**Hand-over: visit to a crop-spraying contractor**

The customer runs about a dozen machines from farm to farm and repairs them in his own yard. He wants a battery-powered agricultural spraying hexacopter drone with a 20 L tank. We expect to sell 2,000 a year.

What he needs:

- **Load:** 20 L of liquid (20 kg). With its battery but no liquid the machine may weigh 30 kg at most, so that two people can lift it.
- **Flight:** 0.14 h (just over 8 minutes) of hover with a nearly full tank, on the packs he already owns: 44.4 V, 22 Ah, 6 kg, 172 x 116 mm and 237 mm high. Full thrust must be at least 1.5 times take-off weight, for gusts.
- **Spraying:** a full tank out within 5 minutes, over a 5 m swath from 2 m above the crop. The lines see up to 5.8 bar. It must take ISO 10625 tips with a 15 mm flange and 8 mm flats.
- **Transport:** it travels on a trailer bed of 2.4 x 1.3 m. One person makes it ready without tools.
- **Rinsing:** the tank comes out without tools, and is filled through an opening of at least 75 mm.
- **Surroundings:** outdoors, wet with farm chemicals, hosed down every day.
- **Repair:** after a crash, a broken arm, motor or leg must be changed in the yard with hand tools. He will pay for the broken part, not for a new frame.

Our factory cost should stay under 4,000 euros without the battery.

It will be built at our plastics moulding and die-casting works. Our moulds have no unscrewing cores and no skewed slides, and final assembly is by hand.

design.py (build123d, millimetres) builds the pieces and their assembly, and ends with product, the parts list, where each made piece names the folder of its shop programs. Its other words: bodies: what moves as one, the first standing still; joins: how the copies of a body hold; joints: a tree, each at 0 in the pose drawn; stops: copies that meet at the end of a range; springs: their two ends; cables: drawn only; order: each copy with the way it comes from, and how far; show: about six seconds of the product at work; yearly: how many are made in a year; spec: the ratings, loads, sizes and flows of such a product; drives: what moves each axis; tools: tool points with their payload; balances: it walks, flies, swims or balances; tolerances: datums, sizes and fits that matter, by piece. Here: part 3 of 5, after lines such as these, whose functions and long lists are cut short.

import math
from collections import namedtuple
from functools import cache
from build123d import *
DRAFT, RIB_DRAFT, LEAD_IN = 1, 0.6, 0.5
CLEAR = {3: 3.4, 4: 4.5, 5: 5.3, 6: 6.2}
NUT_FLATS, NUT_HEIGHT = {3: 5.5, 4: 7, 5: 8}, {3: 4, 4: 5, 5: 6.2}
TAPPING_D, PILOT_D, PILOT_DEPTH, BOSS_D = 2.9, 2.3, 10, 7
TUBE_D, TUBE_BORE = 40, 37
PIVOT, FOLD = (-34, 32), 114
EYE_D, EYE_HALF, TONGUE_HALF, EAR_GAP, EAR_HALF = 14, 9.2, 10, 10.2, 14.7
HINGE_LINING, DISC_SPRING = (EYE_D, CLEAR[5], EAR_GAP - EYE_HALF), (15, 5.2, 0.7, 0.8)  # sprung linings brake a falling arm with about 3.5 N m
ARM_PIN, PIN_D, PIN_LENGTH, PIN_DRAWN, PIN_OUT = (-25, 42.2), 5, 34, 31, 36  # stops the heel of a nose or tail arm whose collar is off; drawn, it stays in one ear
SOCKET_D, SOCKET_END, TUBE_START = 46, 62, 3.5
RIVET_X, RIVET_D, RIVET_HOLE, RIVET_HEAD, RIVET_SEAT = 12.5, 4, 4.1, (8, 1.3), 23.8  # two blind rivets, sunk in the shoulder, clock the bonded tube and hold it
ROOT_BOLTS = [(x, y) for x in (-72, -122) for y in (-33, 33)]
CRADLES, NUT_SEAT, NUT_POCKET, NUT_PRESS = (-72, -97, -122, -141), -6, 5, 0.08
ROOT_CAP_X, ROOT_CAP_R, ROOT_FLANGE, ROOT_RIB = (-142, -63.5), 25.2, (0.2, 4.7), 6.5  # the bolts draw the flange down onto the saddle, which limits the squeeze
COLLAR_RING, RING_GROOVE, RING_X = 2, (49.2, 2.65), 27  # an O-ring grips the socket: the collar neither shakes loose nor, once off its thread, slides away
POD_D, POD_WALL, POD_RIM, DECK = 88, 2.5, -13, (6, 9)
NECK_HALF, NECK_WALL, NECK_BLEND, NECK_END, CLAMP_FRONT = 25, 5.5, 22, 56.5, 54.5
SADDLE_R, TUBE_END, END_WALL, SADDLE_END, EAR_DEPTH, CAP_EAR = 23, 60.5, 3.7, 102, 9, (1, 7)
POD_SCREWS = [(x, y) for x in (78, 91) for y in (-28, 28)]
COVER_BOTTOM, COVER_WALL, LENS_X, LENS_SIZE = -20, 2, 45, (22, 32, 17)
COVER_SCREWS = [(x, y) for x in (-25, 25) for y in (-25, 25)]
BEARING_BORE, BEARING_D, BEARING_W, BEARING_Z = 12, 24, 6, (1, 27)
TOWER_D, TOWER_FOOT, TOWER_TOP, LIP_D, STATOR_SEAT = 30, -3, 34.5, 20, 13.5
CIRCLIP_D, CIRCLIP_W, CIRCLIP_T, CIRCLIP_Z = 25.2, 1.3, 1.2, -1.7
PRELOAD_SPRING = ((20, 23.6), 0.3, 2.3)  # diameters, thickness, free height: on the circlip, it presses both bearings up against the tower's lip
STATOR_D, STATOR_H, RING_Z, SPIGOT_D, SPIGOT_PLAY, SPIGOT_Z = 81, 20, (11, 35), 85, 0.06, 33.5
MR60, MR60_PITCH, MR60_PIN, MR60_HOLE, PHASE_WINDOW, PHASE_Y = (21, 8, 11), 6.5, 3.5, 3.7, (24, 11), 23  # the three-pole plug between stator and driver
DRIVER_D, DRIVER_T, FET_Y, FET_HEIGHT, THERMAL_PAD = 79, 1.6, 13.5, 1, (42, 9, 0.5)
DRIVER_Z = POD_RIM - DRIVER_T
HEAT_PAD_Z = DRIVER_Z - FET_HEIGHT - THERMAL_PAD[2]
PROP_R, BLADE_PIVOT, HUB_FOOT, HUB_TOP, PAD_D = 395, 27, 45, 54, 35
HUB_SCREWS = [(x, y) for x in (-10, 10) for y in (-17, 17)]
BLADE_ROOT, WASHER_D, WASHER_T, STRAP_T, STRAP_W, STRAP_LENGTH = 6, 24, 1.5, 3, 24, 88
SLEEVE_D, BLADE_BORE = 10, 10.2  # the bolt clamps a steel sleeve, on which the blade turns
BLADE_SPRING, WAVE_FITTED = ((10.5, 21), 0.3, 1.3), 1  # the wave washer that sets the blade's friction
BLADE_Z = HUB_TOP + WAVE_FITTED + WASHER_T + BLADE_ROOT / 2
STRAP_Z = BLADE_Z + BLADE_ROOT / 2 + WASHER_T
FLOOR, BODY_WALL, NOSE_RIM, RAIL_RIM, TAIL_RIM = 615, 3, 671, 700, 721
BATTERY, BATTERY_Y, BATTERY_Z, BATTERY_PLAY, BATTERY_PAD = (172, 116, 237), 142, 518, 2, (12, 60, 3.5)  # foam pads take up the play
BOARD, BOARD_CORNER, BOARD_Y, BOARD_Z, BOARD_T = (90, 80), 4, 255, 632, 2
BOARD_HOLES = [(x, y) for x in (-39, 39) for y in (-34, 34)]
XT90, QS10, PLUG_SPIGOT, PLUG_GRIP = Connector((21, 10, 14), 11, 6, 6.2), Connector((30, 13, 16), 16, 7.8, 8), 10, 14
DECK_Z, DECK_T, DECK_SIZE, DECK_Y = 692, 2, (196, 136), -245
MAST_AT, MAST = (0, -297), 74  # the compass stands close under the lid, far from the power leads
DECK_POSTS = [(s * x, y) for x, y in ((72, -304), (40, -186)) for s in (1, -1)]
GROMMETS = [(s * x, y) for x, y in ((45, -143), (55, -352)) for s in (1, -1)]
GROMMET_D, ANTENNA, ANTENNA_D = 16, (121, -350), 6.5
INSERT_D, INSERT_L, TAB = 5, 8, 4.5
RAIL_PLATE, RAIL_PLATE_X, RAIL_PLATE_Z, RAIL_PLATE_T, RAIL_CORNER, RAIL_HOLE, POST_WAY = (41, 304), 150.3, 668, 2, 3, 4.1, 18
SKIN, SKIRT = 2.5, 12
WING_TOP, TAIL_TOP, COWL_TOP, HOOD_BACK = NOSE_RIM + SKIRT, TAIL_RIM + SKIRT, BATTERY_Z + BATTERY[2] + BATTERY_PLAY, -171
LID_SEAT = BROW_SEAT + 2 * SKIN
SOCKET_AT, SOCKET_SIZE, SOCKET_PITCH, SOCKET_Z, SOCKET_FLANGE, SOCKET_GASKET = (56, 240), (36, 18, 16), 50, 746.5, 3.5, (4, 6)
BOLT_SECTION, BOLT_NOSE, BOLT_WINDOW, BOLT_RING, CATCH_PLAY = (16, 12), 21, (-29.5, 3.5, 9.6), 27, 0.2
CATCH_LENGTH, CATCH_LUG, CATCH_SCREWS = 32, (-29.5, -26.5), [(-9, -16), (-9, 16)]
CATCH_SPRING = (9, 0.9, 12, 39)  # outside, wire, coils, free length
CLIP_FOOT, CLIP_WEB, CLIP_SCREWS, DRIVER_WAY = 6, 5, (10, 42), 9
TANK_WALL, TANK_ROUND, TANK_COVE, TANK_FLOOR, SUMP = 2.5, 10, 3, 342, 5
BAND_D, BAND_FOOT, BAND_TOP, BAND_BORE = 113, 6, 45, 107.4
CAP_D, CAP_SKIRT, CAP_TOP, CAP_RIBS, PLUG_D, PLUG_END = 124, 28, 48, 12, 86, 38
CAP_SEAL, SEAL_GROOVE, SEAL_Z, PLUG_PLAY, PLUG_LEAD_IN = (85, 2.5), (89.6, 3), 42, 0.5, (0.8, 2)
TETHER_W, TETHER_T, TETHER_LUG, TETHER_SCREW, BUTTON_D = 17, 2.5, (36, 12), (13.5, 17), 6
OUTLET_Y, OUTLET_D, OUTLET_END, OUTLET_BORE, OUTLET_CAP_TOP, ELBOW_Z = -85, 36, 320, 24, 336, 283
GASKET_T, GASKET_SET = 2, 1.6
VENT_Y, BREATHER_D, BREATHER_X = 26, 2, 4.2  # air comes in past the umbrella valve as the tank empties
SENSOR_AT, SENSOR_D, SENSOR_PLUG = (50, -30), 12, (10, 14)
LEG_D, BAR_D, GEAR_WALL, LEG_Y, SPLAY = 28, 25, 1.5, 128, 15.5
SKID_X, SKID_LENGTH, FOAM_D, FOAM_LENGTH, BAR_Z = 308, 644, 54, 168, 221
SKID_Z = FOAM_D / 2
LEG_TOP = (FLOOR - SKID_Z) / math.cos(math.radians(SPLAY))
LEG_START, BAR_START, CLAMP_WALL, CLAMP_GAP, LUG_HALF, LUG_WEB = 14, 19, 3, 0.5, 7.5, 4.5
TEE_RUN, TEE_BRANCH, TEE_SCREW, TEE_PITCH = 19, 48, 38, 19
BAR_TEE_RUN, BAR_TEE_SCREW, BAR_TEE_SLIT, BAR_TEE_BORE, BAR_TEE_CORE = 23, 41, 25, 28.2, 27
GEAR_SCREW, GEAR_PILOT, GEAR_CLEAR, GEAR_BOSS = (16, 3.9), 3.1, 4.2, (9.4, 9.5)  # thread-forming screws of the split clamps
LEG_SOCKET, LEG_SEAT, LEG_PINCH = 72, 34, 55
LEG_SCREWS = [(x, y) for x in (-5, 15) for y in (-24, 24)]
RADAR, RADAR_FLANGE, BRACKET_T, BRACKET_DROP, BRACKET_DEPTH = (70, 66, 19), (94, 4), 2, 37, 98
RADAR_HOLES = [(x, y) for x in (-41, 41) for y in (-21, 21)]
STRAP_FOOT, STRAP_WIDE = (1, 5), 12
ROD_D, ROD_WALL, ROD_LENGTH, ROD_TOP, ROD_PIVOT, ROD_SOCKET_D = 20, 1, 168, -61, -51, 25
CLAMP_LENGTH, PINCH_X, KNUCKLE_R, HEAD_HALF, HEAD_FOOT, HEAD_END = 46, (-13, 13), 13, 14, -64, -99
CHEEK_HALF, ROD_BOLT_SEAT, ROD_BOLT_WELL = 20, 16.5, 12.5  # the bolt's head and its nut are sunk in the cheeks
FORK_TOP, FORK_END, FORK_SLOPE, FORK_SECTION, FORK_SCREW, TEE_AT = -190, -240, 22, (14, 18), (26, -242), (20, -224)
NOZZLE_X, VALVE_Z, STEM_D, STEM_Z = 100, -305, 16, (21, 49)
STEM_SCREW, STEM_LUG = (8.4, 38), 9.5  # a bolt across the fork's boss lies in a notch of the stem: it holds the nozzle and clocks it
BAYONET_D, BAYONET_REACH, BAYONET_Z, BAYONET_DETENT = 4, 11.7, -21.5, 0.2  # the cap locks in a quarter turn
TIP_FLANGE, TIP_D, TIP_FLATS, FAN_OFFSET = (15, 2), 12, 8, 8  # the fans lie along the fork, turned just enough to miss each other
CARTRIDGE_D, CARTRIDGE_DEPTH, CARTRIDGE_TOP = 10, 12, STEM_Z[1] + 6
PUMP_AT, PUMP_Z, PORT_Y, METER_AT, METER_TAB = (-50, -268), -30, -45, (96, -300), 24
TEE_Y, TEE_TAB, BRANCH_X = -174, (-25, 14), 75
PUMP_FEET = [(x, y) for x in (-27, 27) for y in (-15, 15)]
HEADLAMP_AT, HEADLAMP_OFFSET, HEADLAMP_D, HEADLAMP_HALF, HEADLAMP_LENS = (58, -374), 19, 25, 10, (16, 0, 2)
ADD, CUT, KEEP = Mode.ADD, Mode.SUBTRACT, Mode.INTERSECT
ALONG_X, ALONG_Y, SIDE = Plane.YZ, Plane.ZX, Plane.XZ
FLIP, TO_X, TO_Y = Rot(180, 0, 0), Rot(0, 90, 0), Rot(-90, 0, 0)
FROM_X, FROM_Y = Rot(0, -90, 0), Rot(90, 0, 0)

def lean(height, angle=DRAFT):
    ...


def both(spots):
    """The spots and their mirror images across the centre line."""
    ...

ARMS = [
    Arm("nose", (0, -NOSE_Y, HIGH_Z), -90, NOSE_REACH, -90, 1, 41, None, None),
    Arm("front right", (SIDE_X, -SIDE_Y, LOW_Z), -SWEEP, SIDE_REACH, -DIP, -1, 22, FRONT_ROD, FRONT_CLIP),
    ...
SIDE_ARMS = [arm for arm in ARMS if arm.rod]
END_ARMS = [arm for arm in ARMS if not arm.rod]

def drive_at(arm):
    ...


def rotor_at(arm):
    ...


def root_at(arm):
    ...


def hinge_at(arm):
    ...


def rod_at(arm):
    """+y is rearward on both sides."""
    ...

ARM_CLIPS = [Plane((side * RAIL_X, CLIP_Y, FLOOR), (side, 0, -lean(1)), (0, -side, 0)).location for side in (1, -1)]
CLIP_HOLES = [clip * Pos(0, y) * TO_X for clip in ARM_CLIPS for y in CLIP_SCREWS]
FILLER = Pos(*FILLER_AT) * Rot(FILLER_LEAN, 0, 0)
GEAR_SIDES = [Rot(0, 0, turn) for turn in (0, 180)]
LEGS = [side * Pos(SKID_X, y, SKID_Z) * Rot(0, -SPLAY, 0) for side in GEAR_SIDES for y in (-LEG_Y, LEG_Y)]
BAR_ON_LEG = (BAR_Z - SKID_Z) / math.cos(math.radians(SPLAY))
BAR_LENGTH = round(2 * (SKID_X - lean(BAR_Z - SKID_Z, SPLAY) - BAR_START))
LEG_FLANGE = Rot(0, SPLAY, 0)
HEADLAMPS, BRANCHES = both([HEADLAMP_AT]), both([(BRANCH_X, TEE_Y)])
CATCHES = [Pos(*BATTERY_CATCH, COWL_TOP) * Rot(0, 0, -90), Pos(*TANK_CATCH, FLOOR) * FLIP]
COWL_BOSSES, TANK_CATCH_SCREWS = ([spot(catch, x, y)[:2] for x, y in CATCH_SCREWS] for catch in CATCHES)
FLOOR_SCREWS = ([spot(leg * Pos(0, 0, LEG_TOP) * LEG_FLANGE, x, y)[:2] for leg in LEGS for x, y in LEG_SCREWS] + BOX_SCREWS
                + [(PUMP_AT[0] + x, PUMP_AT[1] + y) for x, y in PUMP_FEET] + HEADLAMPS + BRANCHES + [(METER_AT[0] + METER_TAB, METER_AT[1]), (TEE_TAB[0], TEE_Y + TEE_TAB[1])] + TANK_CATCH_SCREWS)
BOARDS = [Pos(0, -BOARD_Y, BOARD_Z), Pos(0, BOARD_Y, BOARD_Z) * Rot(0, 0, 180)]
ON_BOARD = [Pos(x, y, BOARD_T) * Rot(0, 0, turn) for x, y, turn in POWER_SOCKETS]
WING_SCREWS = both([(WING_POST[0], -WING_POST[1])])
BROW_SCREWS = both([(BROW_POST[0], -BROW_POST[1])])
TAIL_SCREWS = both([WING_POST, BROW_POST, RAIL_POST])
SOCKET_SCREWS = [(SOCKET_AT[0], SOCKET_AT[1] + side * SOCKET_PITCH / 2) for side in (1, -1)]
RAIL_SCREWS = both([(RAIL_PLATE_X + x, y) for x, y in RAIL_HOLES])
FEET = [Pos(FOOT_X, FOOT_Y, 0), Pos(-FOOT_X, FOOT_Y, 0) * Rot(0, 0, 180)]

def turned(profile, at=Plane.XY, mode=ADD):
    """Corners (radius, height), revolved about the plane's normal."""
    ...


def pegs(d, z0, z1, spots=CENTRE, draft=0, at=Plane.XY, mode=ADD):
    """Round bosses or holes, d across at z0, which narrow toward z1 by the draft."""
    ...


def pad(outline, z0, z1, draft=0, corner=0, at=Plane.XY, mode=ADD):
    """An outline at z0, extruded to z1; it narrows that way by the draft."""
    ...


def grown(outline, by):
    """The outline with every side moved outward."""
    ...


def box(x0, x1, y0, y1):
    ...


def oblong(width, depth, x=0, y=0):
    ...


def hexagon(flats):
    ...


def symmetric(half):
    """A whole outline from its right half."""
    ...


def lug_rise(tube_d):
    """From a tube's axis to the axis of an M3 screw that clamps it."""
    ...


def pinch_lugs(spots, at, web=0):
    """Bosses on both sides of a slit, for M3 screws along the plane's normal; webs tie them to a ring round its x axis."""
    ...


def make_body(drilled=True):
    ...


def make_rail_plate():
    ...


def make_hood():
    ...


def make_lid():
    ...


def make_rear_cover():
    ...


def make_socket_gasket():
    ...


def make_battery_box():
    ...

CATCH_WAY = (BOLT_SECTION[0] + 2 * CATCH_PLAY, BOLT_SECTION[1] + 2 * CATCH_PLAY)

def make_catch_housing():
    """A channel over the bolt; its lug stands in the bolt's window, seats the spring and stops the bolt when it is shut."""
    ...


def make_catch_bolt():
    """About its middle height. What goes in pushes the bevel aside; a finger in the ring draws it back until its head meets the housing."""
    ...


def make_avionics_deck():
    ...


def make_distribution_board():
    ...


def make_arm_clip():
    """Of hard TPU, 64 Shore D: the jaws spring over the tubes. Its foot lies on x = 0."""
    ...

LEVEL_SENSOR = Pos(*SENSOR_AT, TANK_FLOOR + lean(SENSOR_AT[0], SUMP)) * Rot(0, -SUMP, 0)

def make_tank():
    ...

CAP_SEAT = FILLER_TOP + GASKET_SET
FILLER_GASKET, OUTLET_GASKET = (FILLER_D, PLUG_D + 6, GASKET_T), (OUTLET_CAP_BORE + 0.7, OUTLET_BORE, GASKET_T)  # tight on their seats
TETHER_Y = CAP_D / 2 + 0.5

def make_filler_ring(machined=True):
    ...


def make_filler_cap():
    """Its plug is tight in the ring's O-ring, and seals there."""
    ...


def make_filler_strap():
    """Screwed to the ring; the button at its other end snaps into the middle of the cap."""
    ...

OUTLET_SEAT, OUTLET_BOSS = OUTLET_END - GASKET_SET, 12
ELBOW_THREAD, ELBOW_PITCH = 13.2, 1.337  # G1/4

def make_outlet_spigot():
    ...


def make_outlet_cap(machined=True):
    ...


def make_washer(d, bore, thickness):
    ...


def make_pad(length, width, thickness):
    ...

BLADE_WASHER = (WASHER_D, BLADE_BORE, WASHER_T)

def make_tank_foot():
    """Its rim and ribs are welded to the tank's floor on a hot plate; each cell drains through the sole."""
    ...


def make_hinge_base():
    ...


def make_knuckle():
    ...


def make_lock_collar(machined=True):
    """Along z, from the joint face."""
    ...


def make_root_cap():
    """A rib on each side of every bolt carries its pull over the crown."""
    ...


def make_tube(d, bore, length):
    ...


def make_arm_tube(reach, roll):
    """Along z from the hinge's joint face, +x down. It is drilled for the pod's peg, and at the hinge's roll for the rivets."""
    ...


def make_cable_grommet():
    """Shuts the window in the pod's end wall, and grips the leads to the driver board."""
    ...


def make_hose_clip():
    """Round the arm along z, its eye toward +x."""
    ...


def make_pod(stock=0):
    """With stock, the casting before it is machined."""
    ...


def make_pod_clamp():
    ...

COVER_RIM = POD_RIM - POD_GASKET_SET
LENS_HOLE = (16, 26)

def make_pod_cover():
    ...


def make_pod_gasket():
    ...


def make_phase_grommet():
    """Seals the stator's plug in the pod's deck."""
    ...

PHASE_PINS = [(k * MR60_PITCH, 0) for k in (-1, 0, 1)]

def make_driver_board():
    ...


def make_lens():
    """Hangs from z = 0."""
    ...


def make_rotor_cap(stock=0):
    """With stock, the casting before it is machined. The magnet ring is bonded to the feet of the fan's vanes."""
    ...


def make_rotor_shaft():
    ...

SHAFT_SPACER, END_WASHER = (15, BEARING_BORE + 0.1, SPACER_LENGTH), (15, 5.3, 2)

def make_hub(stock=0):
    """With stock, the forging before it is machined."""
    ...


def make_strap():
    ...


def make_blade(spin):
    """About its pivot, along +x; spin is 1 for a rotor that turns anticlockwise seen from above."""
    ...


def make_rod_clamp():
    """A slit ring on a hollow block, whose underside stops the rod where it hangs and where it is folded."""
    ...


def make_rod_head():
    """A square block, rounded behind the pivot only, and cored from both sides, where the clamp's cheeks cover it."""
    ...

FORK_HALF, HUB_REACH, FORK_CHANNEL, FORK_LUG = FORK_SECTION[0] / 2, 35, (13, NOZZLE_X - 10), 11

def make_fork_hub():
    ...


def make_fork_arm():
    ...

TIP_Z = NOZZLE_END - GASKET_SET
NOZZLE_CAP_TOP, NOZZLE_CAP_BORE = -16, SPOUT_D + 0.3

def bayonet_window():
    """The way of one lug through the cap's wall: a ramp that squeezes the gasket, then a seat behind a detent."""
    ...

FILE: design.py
def nozzle_cap_room():
    """The cap's bore, with the two grooves by which the lugs go in."""
    shelf, recess, bore = TIP_Z - TIP_FLANGE[1], TIP_FLANGE[0] / 2 + 0.1, NOZZLE_CAP_BORE / 2
    with BuildPart() as part:
        turned([(0, shelf), (recess, shelf), (recess + 0.05, TIP_Z), (bore, TIP_Z), (bore + 0.15, NOZZLE_CAP_TOP), (0, NOZZLE_CAP_TOP)])
        pad(oblong(BAYONET_D + 0.4, 2 * BAYONET_REACH + 0.6), BAYONET_Z - BAYONET_D / 2 - 0.7, NOZZLE_CAP_TOP, -RIB_DRAFT)
    return part.part


def make_nozzle_cap():
    """Its slot keys the tip's flats; the tip's flange lies flush with the step that backs the gasket's rim."""
    window = bayonet_window()
    with BuildPart() as part:
        turned([(0, NOZZLE_CAP_TOP), (13.4, NOZZLE_CAP_TOP), (13, -29), (10, -32.5), (9, -43), (0, -43)])
        for side in (1, -1):
            pad(symmetric([(5.5, side * 11), (4.2, side * 13.6), (1.8, side * 14.6), (1.6, side * 21)]), NOZZLE_CAP_TOP, -29, DRAFT)
        add(nozzle_cap_room(), mode=CUT)
        pad(oblong(TIP_D + 0.3, TIP_FLATS + 0.2), TIP_Z, -33, corner=1.5, mode=CUT)
        pegs(TIP_D + 2.4, -32.5, -43, draft=-DRAFT, mode=CUT)
        with PolarLocations(0, 2):
            add(window, mode=CUT)
    return part.part


# Landing gear


def make_leg():
    with BuildPart() as part:
        add(Pos(0, 0, LEG_START) * make_tube(LEG_D, LEG_D - 2 * GEAR_WALL, LEG_TOP))
        split(bisect_by=Plane(Pos(0, 0, LEG_TOP) * LEG_FLANGE), keep=Keep.BOTTOM)
        pegs(RIVET_HOLE, 0, LEG_D, [(0, BAR_ON_LEG)], at=ALONG_X, mode=CUT)
    return part.part


def make_leg_socket(drilled=True):
    """In its leg's frame, from the body's underside."""
    flange, xs = Plane(LEG_FLANGE), [x for x, _ in LEG_SCREWS]
    with BuildPart() as part:
        pegs(LEG_D + 2 * CLAMP_WALL + 0.5, 8, -LEG_SOCKET)
        split(bisect_by=flange, keep=Keep.BOTTOM)
        with BuildPart():
            pad([(-21, 0), (-13, -31), (max(xs) + 7, -31), (max(xs) + 8, 0), (max(xs) + 7, 31), (-13, 31)], 0, -TAB - 1, corner=5, at=flange)
            pad(symmetric([(0, -TAB - lean(24, RIB_DRAFT)), (48, lean(24, RIB_DRAFT) - TAB), (48, 1)]), -30, 30, at=Plane(LEG_FLANGE * ALONG_X.location), mode=KEEP)
        pinch_lugs([(lug_rise(LEG_D), -LEG_PINCH)], SIDE)
        pegs(LEG_D, -LEG_SOCKET, LEG_SEAT - LEG_SOCKET, mode=CUT)
        pegs(LEG_D, LEG_SEAT - LEG_SOCKET, 8, draft=-0.55, mode=CUT)
        pad(box(10, 30, -1, 1), -LEG_SOCKET, LEG_SEAT - LEG_SOCKET, mode=CUT)
        if drilled:
            pegs(CLEAR[4], 0, -TAB - 1, LEG_SCREWS, at=flange, mode=CUT)
    return part.part


# Two screws under the skid and two beside the leg. Those at +y pass through this half, the others bite into it
TEE_SCREWS = [at for side in (1, -1) for at in ((-lug_rise(BAR_D), side * TEE_PITCH / 2), (TEE_SCREW, side * lug_rise(LEG_D)))]


def make_skid_tee_half():
    """Half of a tube clamp, above its split: the skid along y, the leg along +x."""
    with BuildPart() as part:
        pegs(BAR_D + 2 * CLAMP_WALL, -TEE_RUN, TEE_RUN, at=ALONG_Y)
        pegs(LEG_D + 2 * CLAMP_WALL, 0, TEE_BRANCH, at=ALONG_X)
        for spots, hole, top in ((TEE_SCREWS[:2], GEAR_CLEAR, LUG_HALF), (TEE_SCREWS[2:], GEAR_PILOT, GEAR_BOSS[1])):
            pegs(GEAR_BOSS[0], 0, top, spots, DRAFT)
            pegs(hole, top, 0, spots, -RIB_DRAFT, mode=CUT)
        pegs(BAR_D, -40, 40, at=ALONG_Y, mode=CUT)
        pegs(LEG_D, 0, TEE_BRANCH, at=ALONG_X, mode=CUT)
        split(bisect_by=Plane.XY.offset(CLAMP_GAP))
    return part.part


BAR_BRANCH = Rot(0, 0, SPLAY)
TEE_RIVET_SEAT = LEG_D / 2 - GEAR_WALL + RIVET_SEAT - TUBE_BORE / 2


def bar_tee_core(end):
    """The room that a core leaves in the sleeve before it is bored; it draws square to the branch."""
    with BuildPart() as part:
        pegs(BAR_TEE_CORE, end * BAR_TEE_CORE, -end * BAR_TEE_CORE, [(0, end * BAR_TEE_RUN * math.sin(math.radians(SPLAY)))], 1.5, Plane(BAR_BRANCH * ALONG_Y.location))
        pegs(BAR_TEE_BORE - 0.6, -BAR_TEE_RUN, BAR_TEE_RUN, at=ALONG_Y, mode=KEEP)
    return part.part


def make_bar_tee(machined=True):
    """A smooth sleeve along y, bonded and riveted on the leg; its slit branch, skewed from +x, clamps the crossbar."""
    branch = Plane(BAR_BRANCH * ALONG_X.location)
    with BuildPart() as part:
        pegs(LEG_D + 2 * CLAMP_WALL, -BAR_TEE_RUN, BAR_TEE_RUN, at=ALONG_Y)
        chamfer(part.edges().filter_by(GeomType.CIRCLE), 1)
        pegs(BAR_D + 2 * SKIN, 0, TEE_BRANCH, at=branch)
        pegs(RIVET_HEAD[0] + 0.6, -TEE_RIVET_SEAT, -LEG_D / 2, draft=-30, at=ALONG_X)
        pinch_lugs([(BAR_TEE_SCREW, side * lug_rise(BAR_D)) for side in (1, -1)], Plane(BAR_BRANCH), LUG_WEB)
        if machined:
            pegs(BAR_TEE_BORE, -BAR_TEE_RUN, BAR_TEE_RUN, at=ALONG_Y, mode=CUT)
            pegs(BAR_TEE_BORE, BAR_TEE_RUN - LEAD_IN, BAR_TEE_RUN, draft=-45, at=ALONG_Y, mode=CUT)
            pegs(RIVET_HOLE, 0, -TEE_RIVET_SEAT, at=ALONG_X, mode=CUT)
        else:
            add([bar_tee_core(end) for end in (1, -1)], mode=CUT)
        pegs(BAR_D, BAR_START - 0.5, TEE_BRANCH, at=branch, mode=CUT)
        pegs(BAR_D, BAR_START - 0.5, 4, draft=2, at=branch, mode=CUT)
        pegs(BAR_D, TEE_BRANCH - LEAD_IN, TEE_BRANCH, draft=-45, at=branch, mode=CUT)
        pad(box(BAR_TEE_SLIT, TEE_BRANCH, -BAR_D, BAR_D), -1, 1, at=Plane(BAR_BRANCH), mode=CUT)
    return part.part


def make_foam_sleeve():
    with BuildPart() as part:
        pegs(FOAM_D, 0, FOAM_LENGTH)
        fillet(part.edges().filter_by(GeomType.CIRCLE), 9)
        pegs(BAR_D - 0.6, 0, FOAM_LENGTH, mode=CUT)
    return part.part


def make_skid_plug():
    bore = BAR_D / 2 - GEAR_WALL
    with BuildPart() as part:
        pegs(BAR_D, 0, 6)
        fillet(part.edges().sort_by(Axis.Z)[-1], 5)
        turned([(0, 0), (bore + 0.2, 0), (bore + 0.2, -7), (bore - 0.8, -12), (0, -12)])
        pegs(2 * bore - 6, -12, 2.5, draft=2, mode=CUT)
    return part.part


BRACKET_R, BRACKET_TOP, BRACKET_WAIST = 2, 33, -29
HEIGHT_RADAR_Y = 52


def make_radar_bracket():
    """Its upright's back on y = 0, the crossbar's axis at z = 0."""
    t, low, wide, narrow = BRACKET_T, -BRACKET_DROP, RADAR_FLANGE[0] / 2, RADAR[1] / 2
    with BuildPart() as part:
        with BuildSketch(ALONG_X) as section:
            Polygon((0, BRACKET_TOP), (-t, BRACKET_TOP), (-t, low - t), (BRACKET_DEPTH, low - t), (BRACKET_DEPTH, low), (0, low), align=None)
            fillet(section.vertices().sort_by_distance((0, low))[0], BRACKET_R)
            fillet(section.vertices().sort_by_distance((-t, low - t))[0], BRACKET_R + t)
        extrude(amount=wide, both=True)
        pad(symmetric([(narrow, low - t - 1), (narrow, BRACKET_WAIST), (wide, BRACKET_WAIST), (wide, BRACKET_TOP)]), -BRACKET_DEPTH, t, at=SIDE, mode=KEEP)
        pegs(CLEAR[4], 0, t, RADAR_HOLES, at=SIDE, mode=CUT)
        pegs(CLEAR[4], low - t, low, [(y, HEIGHT_RADAR_Y + x) for x, y in RADAR_HOLES], mode=CUT)
    return part.part


def make_bar_strap():
    """Over the crossbar, which lies along x on z = 0."""
    r, (z0, z1) = BAR_D / 2, STRAP_FOOT
    ends, screws = (-STRAP_WIDE / 2, STRAP_WIDE / 2), [(0, y) for _, y in RADAR_HOLES[:2]]
    with BuildPart() as part:
        pegs(BAR_D + 2 * CLAMP_WALL, *ends, [(0, r)], at=ALONG_X)
        pad(box(-r - CLAMP_WALL, r + CLAMP_WALL, z0, r), *ends, at=ALONG_X)
        pad(box(-27, 27, z0, z1), *ends, at=ALONG_X)
        pegs(GEAR_BOSS[0], z0, z0 + GEAR_BOSS[1], screws, DRAFT)
        pegs(BAR_D, *ends, [(0, r)], at=ALONG_X, mode=CUT)
        pad(box(-r, r, -5, r), *ends, at=ALONG_X, mode=CUT)
        split(bisect_by=Plane.XY.offset(z0))
        pegs(GEAR_PILOT, z0, z0 + GEAR_BOSS[1], screws, mode=CUT)
    return part.part


# Bought parts


def make_cap_screw(d, length):
    head, key = {3: (5.5, 2.5), 4: (7, 3), 5: (8.5, 4), 6: (10, 5)}[d]
    with BuildPart() as part:
        turned([(0, -length), (0.38 * d, -length), (d / 2, 0.12 * d - length), (d / 2, 0), (head / 2, 0), (head / 2, 0.9 * d), (0.45 * head, d), (0, d)])
        pad(hexagon(key), 0.45 * d, d, mode=CUT)
    return part.part


def make_button_screw(d, length):
    with BuildPart() as part:
        turned([(0, -length), (0.38 * d, -length), (d / 2, 0.12 * d - length), (d / 2, 0), (0.95 * d, 0), (0.95 * d, 0.1 * d), (0.75 * d, 0.36 * d), (0.42 * d, 0.55 * d), (0, 0.55 * d)])
        pad(hexagon(0.65 * d), 0.2 * d, d, mode=CUT)
    return part.part


def make_tapping_screw(length, d=TAPPING_D):
    with BuildPart() as part:
        turned([(0, -length), (0.1 * d, -length), (d / 2, 0.8 * d - length), (d / 2, 0), (0.95 * d, 0), (0.95 * d, 0.48 * d), (0.62 * d, 0.83 * d), (0, 0.83 * d)])
        for slot in (oblong(d, d / 4), oblong(d / 4, d)):
            pad(slot, 0.4 * d, d, mode=CUT)
    return part.part


def make_lock_nut(d):
    with BuildPart() as part:
        pad(hexagon(NUT_FLATS[d]), 0, {3: 2.4, 4: 3.2, 5: 4.7}[d])
        pegs(0.94 * NUT_FLATS[d], 1, NUT_HEIGHT[d], draft=3)
        pegs(d, 0, NUT_HEIGHT[d], mode=CUT)
    return part.part


def make_insert():
    with BuildPart() as part:
        pegs(INSERT_D, 0, -INSERT_L)
        pegs(4, 0, -INSERT_L, mode=CUT)
    return part.part


def make_circlip():
    with BuildPart() as part:
        add(make_washer(CIRCLIP_D, 20.5, CIRCLIP_T))
        pad(box(8, 14, -2.5, 2.5), 0, CIRCLIP_T, mode=CUT)
    return part.part


def make_wave_washer(diameters, thickness, free):
    """At its free height, about z = 0."""
    with BuildPart(mode=Mode.PRIVATE) as wave:
        for angle in range(0, 121, 15):
            with BuildSketch(Plane.XZ.rotated((0, 0, angle))):
                with Locations((sum(diameters) / 4, (free - thickness) / 2 * math.cos(math.radians(3 * angle)))):
                    Rectangle((diameters[1] - diameters[0]) / 2, thickness)
        loft()
    with BuildPart() as part:
        with PolarLocations(0, 3):
            add(wave.part)
    return part.part

def make_stator():
    """Thirty-six wound teeth on a spoked carrier."""
    z0, z1 = STATOR_SEAT, STATOR_SEAT + STATOR_H
    with BuildPart() as part:
        with BuildSketch(Plane.XY.offset(z0)):
            Circle(STATOR_D / 2)
            with PolarLocations(STATOR_D / 2, 36):
                Rectangle(5, 1.8, mode=CUT)
            with PolarLocations(21, 6):
                Circle(3.5, mode=CUT)
            Circle(TOWER_D / 2 + 0.03, mode=CUT)
        extrude(amount=STATOR_H)
        turned([(28, z0 - 1), (29.5, z0 - 2.5), (36, z0 - 2.5), (37.5, z0 - 1), (37.5, z1 + 1), (36, z1 + 2.5), (29.5, z1 + 2.5), (28, z1 + 1)])
    return part.part


def make_magnet_ring():
    gap = STATOR_D / 2 + 0.4
    with BuildPart() as part:
        turned([(SPIGOT_D / 2, RING_Z[0]), (POD_D / 2, RING_Z[0]), (POD_D / 2, RING_Z[1]), (SPIGOT_D / 2, RING_Z[1]), (SPIGOT_D / 2, SPIGOT_Z - 0.3), (gap, SPIGOT_Z - 0.3), (gap, STATOR_SEAT), (SPIGOT_D / 2, STATOR_SEAT)])
    return part.part


def make_case(length, width, height, corner=4):
    """A cased or potted unit, standing on z = 0."""
    with BuildPart() as part:
        pad(oblong(length, width), 0, height, corner=corner)
        chamfer(part.edges().group_by(Axis.Z)[-1], 1)
    return part.part


def make_lamp_module():
    """Lies over the lens's window, its diodes looking down."""
    with BuildPart() as part:
        pad(oblong(LENS_HOLE[0] + 2, LENS_HOLE[1] + 4), 0, 1.6, corner=2)
        pegs(5, 0, -4, [(0, y) for y in (-7, 0, 7)])
    return part.part


def make_battery():
    with BuildPart() as part:
        pad(oblong(*BATTERY[:2]), 0, BATTERY[2], corner=6)
        pad(box(-55, 55, BATTERY[2], BATTERY[2] + 34), -8, 8, at=SIDE)
        pad(box(-46, 46, BATTERY[2], BATTERY[2] + 26), -8, 8, at=SIDE, mode=CUT)
    return part.part


def plug_key(size):
    """The outline of a plug's spigot: two cut corners let it in one way only."""
    x, y = size[0] / 2 - 1.2, size[1] / 2 - 1.2
    return [(-x, -y), (x - 2, -y), (x, 2 - y), (x, y - 2), (x - 2, y), (-x, y)]


def make_battery_socket():
    with BuildPart() as part:
        pad(oblong(*SOCKET_SIZE[:2]), -9, SOCKET_SIZE[2], corner=2)
        pad(oblong(SOCKET_PITCH + 8, SOCKET_SIZE[1] + 2 * SOCKET_GASKET[0]), 0, SOCKET_FLANGE, corner=8)
        pad(plug_key(SOCKET_SIZE), SOCKET_SIZE[2] - PLUG_SPIGOT, SOCKET_SIZE[2], mode=CUT)
        pegs(3.2, 0, SOCKET_FLANGE, both([(SOCKET_PITCH / 2, 0)]), mode=CUT)
    return part.part


def make_board_socket(size, pin, pins, board):
    with BuildPart() as part:
        pad(oblong(*size[:2]), 0, size[2], corner=1.5)
        pad(plug_key(size), size[2] - PLUG_SPIGOT, size[2], mode=CUT)
        pegs(pin, 0, -board - 1.5, pins)
    return part.part


def power_socket(kind):
    return make_board_socket(kind.size, kind.pin, both([(kind.pitch / 2, 0)]), BOARD_T)


def make_plug(size, grip=PLUG_GRIP, corner=1.5):
    """In a socket of that size, which stands on z = 0."""
    with BuildPart() as part:
        pad(oblong(*size[:2]), size[2], size[2] + grip, corner=corner)
        pad(grown(plug_key(size), 0.02), size[2] - PLUG_SPIGOT, size[2])
    return part.part


def make_radar():
    with BuildPart() as part:
        pad(oblong(*RADAR[:2]), 0, RADAR[2], corner=8)
        fillet(part.edges().group_by(Axis.Z)[-1], 3)
        pad(oblong(RADAR_FLANGE[0], RADAR[1] - 2), 0, RADAR_FLANGE[1], corner=8)
        pegs(CLEAR[4], 0, RADAR_FLANGE[1], RADAR_HOLES, mode=CUT)
        for x, _ in RADAR_HOLES[::2]:
            pad(oblong(4, 18, x), 0, RADAR_FLANGE[1], corner=1.9, mode=CUT)
        pegs(11, RADAR[1] / 2, RADAR[1] / 2 + 9, [(9, 0)], 12, ALONG_Y)
    return part.part


def make_pump():
    """Hangs from z = 0, its head toward -y."""
    axis = [(PUMP_Z, 0)]
    with BuildPart() as part:
        pad(oblong(66, 42), 0, -TAB, corner=5)
        pad(box(-14, 14, -21, 10), -TAB, -14)
        pegs(44, -30, 10, axis, at=ALONG_Y)
        pad(oblong(48, 52, 0, PUMP_Z), 30, 60, corner=12, at=SIDE)
        pegs(6, 60, 62, [(0, PUMP_Z + 20), *both([(18, PUMP_Z + 4), (16, PUMP_Z - 18)])], at=SIDE)
        pegs(10, -44, 44, [(PORT_Y, PUMP_Z)], at=ALONG_X)
        pegs(6, -10, 10, axis, at=ALONG_Y, mode=CUT)
        pegs(CLEAR[4], 0, -TAB, PUMP_FEET, mode=CUT)
    return part.part


def make_pump_rotor():
    with BuildPart() as part:
        turned([(0, -10), (2.97, -10), (2.97, 10.5), (21, 10.5), (21, 27), (18, 30), (0, 30)], Plane((0, 0, PUMP_Z), z_dir=(0, 1, 0)))
    return part.part


HOSE_Z = -11  # of the fittings under the floor


METER_D, METER_DEPTH, METER_PORT = 32, 32, 27


def make_flow_meter():
    """A round turbine bowl: the liquid comes in from -x and leaves toward +y."""
    with BuildPart() as part:
        pegs(METER_D, 0, -METER_DEPTH)
        fillet(part.edges().sort_by(Axis.Z)[0], 10)
        pad(oblong(METER_D + 1, METER_D + 1), HOSE_Z - 6, HOSE_Z - 10, corner=6)
        pegs(14, -METER_PORT, 0, [(0, HOSE_Z)], at=ALONG_X)
        pegs(14, 0, METER_PORT, [(HOSE_Z, 0)], at=ALONG_Y)
        pad(box(0, METER_TAB + 6, -6, 6), 0, -TAB, corner=4)
        pegs(CLEAR[4], 0, -TAB, [(METER_TAB, 0)], mode=CUT)
    return part.part


def make_main_tee():
    """Its branch looks forward; a tab holds it."""
    with BuildPart() as part:
        pegs(15, -18, 18, [(0, HOSE_Z)], at=ALONG_X)
        pegs(18, -24, 0, [(HOSE_Z, 0)], at=ALONG_Y)
        pad(box(-12, 12, -6, 6), 0, -8)
        pad(box(TEE_TAB[0] - 6, 6, 0, TEE_TAB[1] + 6), 0, -TAB, corner=4)
        pegs(CLEAR[4], 0, -TAB, [TEE_TAB], mode=CUT)
    return part.part


def make_branch():
    """A Y connector: one hose in at -x, two out at +x, on each side of its screw."""
    with BuildPart() as part:
        pad(box(-12, 8, -12, 12), 0, -TAB, corner=3)
        for y in (-11, 11):
            pegs(13, -12, 18, [(y, HOSE_Z)], at=ALONG_X)
        pad(box(-18, -8, -17, 17), -2, -17, corner=3)
        pegs(13, -30, -14, [(0, HOSE_Z)], at=ALONG_X)
        pegs(CLEAR[4], 0, -TAB, mode=CUT)
    return part.part


def make_fork_tee():
    """Lies on z = 0, its branch toward +y; the screw passes under the run."""
    with BuildPart() as part:
        pegs(11, -17, 17, [(9, 6)], at=ALONG_X)
        pegs(12, 9, 25, [(6, 0)], at=ALONG_Y)
        pad(box(-5, 5, -4.5, 8), 0, 6, corner=3)
        pegs(3.2, 0, 6, mode=CUT)
    return part.part


def make_elbow():
    """Screwed up into z = 0; its hose leaves toward -x."""
    drop = ELBOW_Z - OUTLET_SEAT + OUTLET_BOSS
    with BuildPart() as part:
        pegs(ELBOW_THREAD, 0, 8)
        pad(hexagon(17), 0, -6)
        pegs(14, -6, drop - 8)
        pegs(19, -18, 8, [(0, drop)], at=ALONG_X)
        pegs(8, 8, drop, mode=CUT)
        pegs(12, -18, 0, [(0, drop)], at=ALONG_X, mode=CUT)
    return part.part


def make_screen(flange_d, d, length):
    """The cage of a thimble strainer, standing on its flange."""
    with BuildPart() as part:
        turned([(d / 2 - 1, 0), (flange_d / 2, 0), (flange_d / 2, 1.5), (d / 2, 1.5), (d / 2, length), (0, length), (0, length - 1), (d / 2 - 1, length - 1)])
        for window in (oblong(2 * d, d / 3), oblong(d / 3, 2 * d)):
            pad(window, 3, length - 2, mode=CUT)
    return part.part


def make_spray_tip():
    flange, r = TIP_FLANGE[0] / 2, TIP_D / 2
    with BuildPart() as part:
        turned([(3, 0), (flange, 0), (flange, -TIP_FLANGE[1]), (r, -TIP_FLANGE[1]), (r, -17), (4.5, -20), (0.5, -20), (0.5, -16), (3, -13)])
        for side in (1, -1):
            pad(box(-r, r, side * TIP_FLATS / 2, side * TIP_D), -TIP_FLANGE[1], -20, mode=CUT)
        pad(oblong(TIP_D + 1, 1.5), -18, -20, at=Plane.XY.rotated((0, 0, FAN_OFFSET)), mode=CUT)
    return part.part


def make_hose_cartridge():
    """In a nozzle's stem, with its release ring on top."""
    r, floor = CARTRIDGE_D / 2, STEM_Z[1] - CARTRIDGE_DEPTH
    with BuildPart() as part:
        turned([(2, floor), (r - 0.5, floor), (r + 0.02, floor + 1), (r + 0.02, STEM_Z[1] + 3), (r - 1, STEM_Z[1] + 3), (r - 1, CARTRIDGE_TOP - 1), (r + 0.5, CARTRIDGE_TOP - 1), (r + 0.5, CARTRIDGE_TOP),
                (3, CARTRIDGE_TOP), (3, floor + 2), (2, floor + 2)])
    return part.part


def make_vent_valve():
    with BuildPart() as part:
        turned([(0, BAND_TOP - 1.5), (6, BAND_TOP - 1), (6, BAND_TOP), (2.1, BAND_TOP), (2.1, CAP_TOP), (2.6, CAP_TOP), (1.5, CAP_TOP + 2), (0, CAP_TOP + 2)])
    return part.part


def make_blind_rivet():
    """As set, its head on z = 0."""
    (head, height), r, grip = RIVET_HEAD, RIVET_D / 2, RIVET_SEAT - TUBE_BORE / 2 + 0.2
    with BuildPart() as part:
        turned([(1, height), (r, height), (head / 2, 0.4), (head / 2, 0), (r, 0), (r, -grip), (r + 0.9, -grip), (r + 0.9, -grip - 1.5), (r, -grip - 3), (1, -grip - 3)])
    return part.part


def make_disc_spring():
    """As fitted, nearly flat."""
    d, bore, thickness, height = DISC_SPRING
    with BuildPart() as part:
        turned([(bore / 2, height - thickness), (d / 2, 0), (d / 2, thickness), (bore / 2, height)])
    return part.part


def make_arm_pin():
    """Its knob's foot lies on z = 0."""
    r = PIN_D / 2
    with BuildPart() as part:
        turned([(0, -PIN_LENGTH), (r - 0.8, -PIN_LENGTH), (r, 1.5 - PIN_LENGTH), (r, 0), (5, 0), (5, 2), (3.5, 4), (3.5, 9), (6.5, 11), (6.5, 14), (0, 14)])
    return part.part


def make_o_ring(bore, cord):
    with BuildPart() as part:
        Torus((bore + cord) / 2, cord / 2)
    return part.part


def make_satellite_unit():
    with BuildPart() as part:
        turned([(0, 0), (14, 0), (14, 3), (4, 6), (4, MAST - 3), (12, MAST), (25, MAST), (25, MAST + 11), (21, MAST + 15), (0, MAST + 15)])
    return part.part


def make_sensor_plug():
    """In the level sensor's frame."""
    with BuildPart() as part:
        pegs(SENSOR_PLUG[0], -7, -7 - SENSOR_PLUG[1], draft=5)
        pegs(6.04, -7, -1)
    return part.part


def make_level_sensor():
    with BuildPart() as part:
        turned([(0, -1), (3, -1), (3, -7), (8.5, -7), (8.5, 0), (SENSOR_D / 2, 0), (SENSOR_D / 2, TANK_WALL + 0.2), (SENSOR_D / 2 + 0.5, TANK_WALL + 0.2), (SENSOR_D / 2 - 0.5, 9), (0, 15)])
    return part.part


def make_grommet():
    r = GROMMET_D / 2
    with BuildPart() as part:
        turned([(r - 3, -2), (r + 1.5, -2), (r + 1.5, 0), (r, 0), (r, BODY_WALL), (r + 0.8, BODY_WALL), (r - 1, BODY_WALL + 2.5), (r - 3, BODY_WALL + 2.5)])
    return part.part


def make_antenna():
    """A whip on a bulkhead stud."""
    with BuildPart() as part:
        turned([(0, 9), (3, 9), (3, 0), (4.5, 0), (4.5, -12), (3.3, -15), (3, -68), (0, -70)])
    return part.part


def make_thin_nut():
    with BuildPart() as part:
        pad(hexagon(10), 0, 3)
        pegs(6, 0, 3, mode=CUT)
    return part.part


def make_headlamp(side):
    """Hangs from its screw, and looks toward -y; side is 1 for the right one."""
    r, front, (lens, _, depth) = HEADLAMP_D / 2, HEADLAMP_HALF, HEADLAMP_LENS
    axis = [(-HEADLAMP_OFFSET, -r)]
    with BuildPart() as part:
        pegs(HEADLAMP_D, -front, front, axis, at=SIDE)
        chamfer(part.edges().filter_by(GeomType.CIRCLE), 1.5)
        pad(box(-HEADLAMP_OFFSET - 6, 7, 2 - front, 6), 0, -TAB, corner=2)
        pad([(-HEADLAMP_OFFSET, 0), (-HEADLAMP_OFFSET + 6, 5 - HEADLAMP_D), (15, -3), (15, 0)], front - 4.5, front - 2, at=SIDE)
        pegs(lens + 0.1, front, front - depth - 1, axis, at=SIDE, mode=CUT)
        pegs(CLEAR[4], 0, -TAB, mode=CUT)
        if side < 0:
            mirror(about=Plane.YZ, mode=Mode.REPLACE)
    return part.part


# Where the copies stand

DRIVES, ROTORS, ROOTS, HINGES = ([place(arm) for arm in ARMS] for place in (drive_at, rotor_at, root_at, hinge_at))
PIVOTS = [hinge_at(arm) * Pos(*PIVOT) * Rot(180 * (arm.roll >= 180), 0, 0) for arm in ARMS]
PINS = [hinge_at(arm) * Pos(*ARM_PIN, EAR_HALF) for arm in END_ARMS]
BLADES = [[rotor * Rot(0, 0, turn) * Pos(BLADE_PIVOT, 0, 0) for turn in (0, 180)] for rotor in ROTORS]
RODS = [rod_at(arm) for arm in SIDE_ARMS]
FORK_ARMS = [rod * Rot(0, 0, turn) for rod in RODS for turn in (0, 180)]
NOZZLES = [fork * Pos(NOZZLE_X, 0, VALVE_Z) for fork in FORK_ARMS]
FORK_TEES = [rod * Pos(0, *TEE_AT) * TO_Y * Rot(0, 0, 180) for rod in RODS]
SKIDS = [side * Pos(SKID_X, 0, SKID_Z) for side in GEAR_SIDES]
SKID_ENDS = [skid * turn * Pos(0, 0, SKID_LENGTH / 2) for skid in SKIDS for turn in (FROM_Y, TO_Y)]
LEG_TOPS = [leg * Pos(0, 0, LEG_TOP) for leg in LEGS]
SKID_TEES = [leg * FROM_X for leg in LEGS]
BAR_TEES = [leg * Plane((0, 0, BAR_ON_LEG), (-1, 0, 0), (0, 1, 0)).location for leg in LEGS]
# Each clamp screw, from the middle of its slit: four to a skid's tee, one to a leg socket, two to a rod clamp, two to a crossbar's tee
TEE_PINCHES = [tee * Pos(x, y) * Rot(180 * (y < 0), 0, 0) for tee in SKID_TEES for x, y in TEE_SCREWS]
PINCHES = ([top * Pos(lug_rise(LEG_D), 0, -LEG_PINCH) * FROM_Y for top in LEG_TOPS] + [rod * Pos(x, 0, lug_rise(TUBE_D)) * FROM_Y for rod in RODS for x in PINCH_X]
           + [tee * BAR_BRANCH * Pos(BAR_TEE_SCREW, side * lug_rise(BAR_D)) * Rot(180 * (tee.position.X > 0), 0, 0) for tee in BAR_TEES for side in (1, -1)])
TETHER_SCREWS = [FILLER * Pos(x, -TETHER_Y - TETHER_T, z) * FROM_Y for x, z in both([TETHER_SCREW])]
HEADLAMP_LENSES = [Pos(x, y + HEADLAMP_LENS[2] + 1, FLOOR - HEADLAMP_D / 2) * FROM_Y for x, y in both([(HEADLAMP_AT[0] - HEADLAMP_OFFSET, HEADLAMP_AT[1] - HEADLAMP_HALF)])]
FORK_PINS = [rod * Pos(side * FORK_SCREW[0], 0, FORK_SCREW[1]) * FROM_Y for rod in RODS for side in (1, -1)]
BRACKET = Pos(0, -LEG_Y - BAR_D / 2, BAR_Z)
RADARS = [BRACKET * Pos(0, -BRACKET_T, 0) * FROM_Y, BRACKET * Pos(0, HEIGHT_RADAR_Y, -BRACKET_DROP - BRACKET_T) * FLIP * Rot(0, 0, 90)]
PUMP, METER, MAIN_TEE = Pos(*PUMP_AT, FLOOR), Pos(*METER_AT, FLOOR), Pos(0, TEE_Y, FLOOR)
BRANCH_PLACES = [Pos(x, y, FLOOR) * Rot(0, 0, 180 * (x < 0)) for x, y in BRANCHES]
OUTLET, SOCKET = Pos(0, OUTLET_Y, 0), Pos(*SOCKET_AT, SOCKET_Z) * Rot(0, 0, 90)
BOLTS = [catch * Pos(0, 0, CATCH_WAY[1] / 2) * turn for catch, turn in zip(CATCHES, (Location(), FLIP))]  # both bevels look up
OUTLET_MOUTH = OUTLET * Pos(0, 0, OUTLET_END) * FLIP
PAD_Z = (BATTERY_Z + FLOOR) / 2
BATTERY_PADS = [Pos(0, BATTERY_Y, PAD_Z) * Rot(0, 0, 90 * k) * Pos(0, BATTERY[1 - k % 2] / 2 + BATTERY_PLAY + lean(PAD_Z - BATTERY_Z, RIB_DRAFT)) * Rot(90 - RIB_DRAFT, 0, 0) for k in range(4)]
RIVETS = [turn * Pos(RIVET_X, 0, RIVET_SEAT) for turn in (Location(), FLIP)]
STEM_SCREWS = [nozzle * Pos(STEM_SCREW[0], -STEM_LUG, STEM_SCREW[1]) * FROM_Y for nozzle in NOZZLES]
PHASE_SOCKET = Pos(0, PHASE_Y, POD_RIM)
# Cased units on the deck: place and size
AVIONICS = {"Flight controller": ((0, DECK_Y), (46, 72, 15)), "Receiver": ((72, -268), (46, 50, 16)),
            "Power module": ((72, -212), (40, 48, 15)), "Bus hub": ((-72, -212), (40, 48, 15))}


def on_deck(name):
    (x, y), size = AVIONICS[name]
    return Pos(x, y, DECK_Z + DECK_T) * make_case(*size)


def arm_tubes(*arms):
    return [root_at(arm) * TO_X * make_arm_tube(arm.reach, arm.roll % 180) for arm in arms]


def each(places, piece, *steps):
    """A copy at each place; with steps, one at each step from each place."""
    return [place * step * piece for place in places for step in steps or [Location()]]


def spread(spots, z, turn=Location()):
    return [Pos(x, y, z) * turn for x, y in spots]


def up(z):
    return Pos(0, 0, z)


if __name__ == "__main__":
    short_screw, long_screw = make_tapping_screw(9.5), make_tapping_screw(13)
    gear_screw = make_tapping_screw(*GEAR_SCREW)
    nut_m3, nut_m4, nut_m5 = (make_lock_nut(d) for d in (3, 4, 5))
    assembly = Compound(children=[
        make_body(),  # Body-1
        make_hood(),  # Hood-1
        make_lid(),  # Lid-1
        make_rear_cover(),  # Rear cover-1
        *each(spread(WING_SCREWS, WING_TOP) + spread(TAIL_SCREWS, TAIL_TOP), short_screw),  # Cover screw
        *each(spread(BROW_SCREWS, LID_SEAT), long_screw),  # Lid screw
        *each(spread(FLOOR_SCREWS, FLOOR + BODY_WALL + INSERT_L), make_insert()),  # Floor insert
        *each(spread(FLOOR_SCREWS, FLOOR - TAB, FLIP), make_cap_screw(4, 16)),  # Floor screw with thread lock
        *each(spread(GROMMETS, FLOOR), make_grommet()),  # Grommet
        *each(ARM_CLIPS, make_arm_clip()),  # Arm clip
        *each(CLIP_HOLES, make_button_screw(4, 16), up(CLIP_FOOT)),  # Clip screw
        *each(CLIP_HOLES, nut_m4, up(-BODY_WALL) * FLIP * Rot(0, 0, 30)),  # Clip nut
        make_battery_box(),  # Battery box-1
        *each(BATTERY_PADS, make_pad(*BATTERY_PAD)),  # Battery pad
        Pos(0, BATTERY_Y, BATTERY_Z) * make_battery(),  # Battery-1
        *each(CATCHES, make_catch_housing()),  # Catch housing
        *each(BOLTS, make_catch_bolt()),  # Catch bolt
        *each(BOLTS, make_tube(CATCH_SPRING[0], CATCH_SPRING[0] - 2 * CATCH_SPRING[1], BOLT_WINDOW[1] - CATCH_LUG[1]), TO_X * up(CATCH_LUG[1])),  # Catch spring
        *each(spread(COWL_BOSSES, COWL_TOP + TAB), gear_screw),  # Catch screw
        SOCKET * make_battery_socket(),  # Battery socket-1
        SOCKET * up(SOCKET_FLANGE) * make_socket_gasket(),  # Socket gasket-1
        SOCKET * make_plug(SOCKET_SIZE),  # Battery plug-1
        *each(spread(SOCKET_SCREWS, SOCKET_Z + SOCKET_FLANGE), long_screw),  # Socket screw
        *each(spread(both([(RAIL_PLATE_X, 0)]), RAIL_PLATE_Z), make_rail_plate()),  # Rail plate
        *each(spread(RAIL_SCREWS, RAIL_PLATE_Z + RAIL_PLATE_T), gear_screw),  # Rail screw
        *each(BOARDS, make_distribution_board()),  # Distribution board
        *each(BOARDS, power_socket(QS10), ON_BOARD[0]),  # Feed socket
        *each(BOARDS, make_plug(QS10.size), ON_BOARD[0]),  # Feed plug
        *each(BOARDS, power_socket(XT90), *ON_BOARD[1:]),  # Board socket
        *each(BOARDS, make_plug(XT90.size), *ON_BOARD[1:]),  # Power plug
        *each(BOARDS, short_screw, *spread(BOARD_HOLES, BOARD_T)),  # Board screw
        up(DECK_Z) * make_avionics_deck(),  # Avionics deck-1
        *each(spread(DECK_POSTS, DECK_Z + DECK_T), short_screw),  # Deck screw
        on_deck("Flight controller"),  # Flight controller-1
        Pos(*MAST_AT, DECK_Z + DECK_T) * make_satellite_unit(),  # Satellite unit-1
        on_deck("Receiver"),  # Receiver-1
        on_deck("Power module"),  # Power module-1
        on_deck("Bus hub"),  # Bus hub-1
        *each(spread(both([ANTENNA]), FLOOR), make_antenna()),  # Antenna
        *each(spread(both([ANTENNA]), FLOOR + BODY_WALL), make_thin_nut()),  # Antenna nut
        Pos(*HEADLAMPS[0], FLOOR) * make_headlamp(1),  # Right headlamp-1
        Pos(*HEADLAMPS[1], FLOOR) * make_headlamp(-1),  # Left headlamp-1
        *each(HEADLAMP_LENSES, make_washer(*HEADLAMP_LENS)),  # Front lens
        PUMP * make_pump(),  # Pump-1
        PUMP * make_pump_rotor(),  # Pump rotor-1
        METER * make_flow_meter(),  # Flow meter-1
        MAIN_TEE * make_main_tee(),  # Main tee-1
        *each(BRANCH_PLACES, make_branch()),  # Y connector
        FILLER * make_tank(),  # Tank-1
        FILLER * make_filler_ring(),  # Filler ring-1
        FILLER * make_filler_cap(),  # Filler cap-1
        FILLER * up(SEAL_Z) * make_o_ring(*CAP_SEAL),  # Cap seal-1
        FILLER * make_filler_strap(),  # Filler strap-1
        *each(TETHER_SCREWS, short_screw),  # Filler screw
        FILLER * up(CAP_SEAT - GASKET_T) * make_washer(*FILLER_GASKET),  # Filler gasket-1
        FILLER * Pos(0, VENT_Y) * make_vent_valve(),  # Vent valve-1
        OUTLET * make_outlet_spigot(),  # Outlet spigot-1
        OUTLET * make_outlet_cap(),  # Outlet cap-1
        OUTLET * up(OUTLET_SEAT) * make_washer(*OUTLET_GASKET),  # Outlet gasket-1
        OUTLET * up(OUTLET_SEAT) * make_screen(OUTLET_BORE + 0.8, 20, 50),  # Tank filter-1
        OUTLET * up(OUTLET_SEAT - OUTLET_BOSS) * make_elbow(),  # Outlet elbow-1
        *each(FEET, make_tank_foot()),  # Tank foot
        LEVEL_SENSOR * make_level_sensor(),  # Level sensor-1
        LEVEL_SENSOR * make_sensor_plug(),  # Sensor plug-1
        *each(LEGS, make_leg()),  # Leg
        *each(LEG_TOPS, make_leg_socket()),  # Leg socket
        *each(SKIDS, make_tube(BAR_D, BAR_D - 2 * GEAR_WALL, SKID_LENGTH), TO_Y * up(-SKID_LENGTH / 2)),  # Skid
        *each(spread([(-BAR_LENGTH / 2, y) for y in (-LEG_Y, LEG_Y)], BAR_Z, TO_X), make_tube(BAR_D, BAR_D - 2 * GEAR_WALL, BAR_LENGTH)),  # Crossbar
        *each(SKID_TEES, make_skid_tee_half(), Location(), FLIP),  # Skid tee half
        *each(BAR_TEES, make_bar_tee()),  # Bar tee
        *each(BAR_TEES, make_blind_rivet(), FROM_X * up(TEE_RIVET_SEAT)),  # Tee rivet
        *each(TEE_PINCHES, gear_screw, up(LUG_HALF)),  # Gear screw
        *each(PINCHES, make_cap_screw(3, 20), up(LUG_HALF)),  # Clamp screw
        *each(PINCHES, nut_m3, up(-LUG_HALF) * FLIP),  # Clamp nut
        *each(SKID_ENDS, make_foam_sleeve(), up(-FOAM_LENGTH)),  # Foam sleeve
        *each(SKID_ENDS, make_skid_plug()),  # Skid plug
        BRACKET * make_radar_bracket(),  # Radar bracket-1
        *each([BRACKET], make_bar_strap(), *spread([(x, 0) for x, _ in RADAR_HOLES[::2]], 0, TO_Y)),  # Bar strap
        *each(RADARS, make_radar()),  # Radar
        *each(RADARS[:1], gear_screw, *spread(RADAR_HOLES, RADAR_FLANGE[1])),  # Strap screw
        *each(RADARS[1:], make_cap_screw(4, 16), *spread(RADAR_HOLES, RADAR_FLANGE[1])),  # Radar screw
        *each(RADARS[1:], nut_m4, *spread(RADAR_HOLES, -BRACKET_T, FLIP)),  # Radar nut
        *each(HINGES, make_hinge_base()),  # Hinge base
        *each(HINGES, make_knuckle()),  # Knuckle
        *each(HINGES, make_lock_collar(), TO_X),  # Lock collar
        *each(HINGES, make_o_ring(SOCKET_D, COLLAR_RING), TO_X * up(RING_X)),  # Collar ring
        *each(PIVOTS, make_washer(*HINGE_LINING), up(EYE_HALF), FLIP * up(EYE_HALF)),  # Hinge lining
        *each(PIVOTS, make_disc_spring(), up(EAR_HALF), FLIP * up(EAR_HALF)),  # Disc spring
        *each(PIVOTS, make_cap_screw(5, 40), up(EAR_HALF + DISC_SPRING[3])),  # Hinge bolt
        *each(PIVOTS, nut_m5, up(-EAR_HALF - DISC_SPRING[3]) * FLIP),  # Hinge nut
        *each(PINS, make_arm_pin()),  # Arm pin
        *each(ROOTS, make_root_cap()),  # Root cap
        *each(ROOTS, make_cap_screw(5, 20), *spread(ROOT_BOLTS, ROOT_FLANGE[1])),  # Root bolt
        *each(ROOTS, nut_m5, *spread(ROOT_BOLTS, NUT_SEAT, FLIP * Rot(0, 0, 30))),  # Root nut
        *arm_tubes(ARMS[1]),  # Front right tube
        *arm_tubes(ARMS[5]),  # Front left tube
        *arm_tubes(ARMS[2], ARMS[4]),  # Long tube
        *arm_tubes(ARMS[0], ARMS[3]),  # Short tube
        *each(HINGES, make_blind_rivet(), *RIVETS),  # Tube rivet
        *each([drive_at(arm) * Pos(arm.clip, 0, 0) for arm in SIDE_ARMS], make_hose_clip(), TO_X),  # Hose clip
        *each(DRIVES, make_cable_grommet(), ALONG_X.location * up(NECK_END)),  # Cable grommet
        *each(DRIVES, make_pod()),  # Pod
        *each(DRIVES, make_phase_grommet(), Pos(0, PHASE_Y, DECK[0])),  # Phase grommet
        *each(DRIVES, make_pod_clamp()),  # Pod clamp
        *each(DRIVES, make_cap_screw(4, 16), *spread(POD_SCREWS, CAP_EAR[1])),  # Pod clamp screw with thread lock
        *each(DRIVES, make_pod_cover()),  # Pod cover
        *each(DRIVES, make_pod_gasket(), up(COVER_RIM)),  # Pod gasket
        *each(DRIVES, make_button_screw(3, 12), *spread(COVER_SCREWS, COVER_BOTTOM, FLIP)),  # Pod cover screw with thread lock
        *each(DRIVES, make_pad(*THERMAL_PAD), Pos(0, FET_Y, HEAT_PAD_Z)),  # Thermal pad
        *each(DRIVES, make_driver_board(), up(DRIVER_Z)),  # Driver board
        *each(DRIVES, make_board_socket(MR60, MR60_PIN, PHASE_PINS, DRIVER_T), PHASE_SOCKET),  # Phase socket
        *each(DRIVES, make_plug(MR60, STATOR_SEAT - POD_RIM - MR60[2], 3.5), PHASE_SOCKET),  # Phase plug
        *each(DRIVES, make_lamp_module(), Pos(LENS_X, 0, COVER_BOTTOM + COVER_WALL)),  # Arm lamp
        *each(DRIVES, make_lens(), Pos(LENS_X, 0, COVER_BOTTOM)),  # Lamp lens
        *each(DRIVES, make_stator()),  # Stator
        *each(DRIVES, make_washer(BEARING_D, 15.9, BEARING_W), *map(up, BEARING_Z)),  # Bearing outer ring
        *each(ROTORS, make_tube(*SHAFT_SPACER), up(BEARING_Z[0] + BEARING_W)),  # Shaft spacer
        *each(DRIVES, make_circlip(), up(CIRCLIP_Z)),  # Circlip
        *each(DRIVES, make_wave_washer(*PRELOAD_SPRING), up((CIRCLIP_Z + CIRCLIP_T + BEARING_Z[0]) / 2)),  # Bearing wave washer
        *each(ROTORS, make_washer(15.8, BEARING_BORE, BEARING_W), *map(up, BEARING_Z)),  # Bearing inner ring

        *each(ROTORS, make_rotor_cap()),  # Rotor cap
        *each(ROTORS, make_magnet_ring()),  # Magnet ring
        *each(ROTORS, make_rotor_shaft()),  # Rotor shaft
        *each(ROTORS, make_washer(*END_WASHER), up(BEARING_Z[0] - END_WASHER[2])),  # End washer
        *each(ROTORS, make_cap_screw(5, 10), up(BEARING_Z[0] - END_WASHER[2]) * FLIP),  # End screw with thread lock
        *each(ROTORS, make_hub()),  # Propeller hub
        *each(ROTORS, make_cap_screw(3, 10), *spread(HUB_SCREWS, HUB_FOOT)),  # Hub screw with thread lock
        *each([place for arm, pair in zip(ARMS, BLADES) if arm.spin > 0 for place in pair], make_blade(1), up(BLADE_Z)),  # Propeller blade CCW
        *each([place for arm, pair in zip(ARMS, BLADES) if arm.spin < 0 for place in pair], make_blade(-1), up(BLADE_Z)),  # Propeller blade CW
        *each(sum(BLADES, []), make_washer(*BLADE_WASHER), up(HUB_TOP + WAVE_FITTED), up(STRAP_Z - WASHER_T)),  # Friction washer
        *each(sum(BLADES, []), make_wave_washer(*BLADE_SPRING), up(HUB_TOP + WAVE_FITTED / 2)),  # Wave washer
        *each(sum(BLADES, []), make_tube(SLEEVE_D, CLEAR[6], STRAP_Z - HUB_TOP), up(HUB_TOP)),  # Pivot sleeve
        *each(ROTORS, make_strap(), up(STRAP_Z)),  # Hub strap
        *each(sum(BLADES, []), make_cap_screw(6, 25), up(STRAP_Z + STRAP_T)),  # Pivot bolt with thread lock
        *each(RODS, make_rod_clamp()),  # Rod clamp
        *each(RODS, make_cap_screw(5, 40), Pos(ROD_BOLT_SEAT, 0, ROD_PIVOT) * TO_X),  # Rod bolt
        *each(RODS, nut_m5, Pos(-ROD_BOLT_SEAT, 0, ROD_PIVOT) * FROM_X),  # Rod nut
        *each(RODS, make_rod_head()),  # Rod head
        *each(RODS, make_tube(ROD_D, ROD_D - 2 * ROD_WALL, ROD_LENGTH), up(ROD_TOP - ROD_LENGTH)),  # Drop rod
        *each(RODS, make_fork_hub()),  # Fork hub
        *each(FORK_ARMS, make_fork_arm()),  # Fork arm
        *each(FORK_PINS, make_cap_screw(3, 25), up(FORK_HALF + SKIN)),  # Fork screw
        *each(FORK_PINS, nut_m3, up(-FORK_HALF - SKIN) * FLIP),  # Fork nut
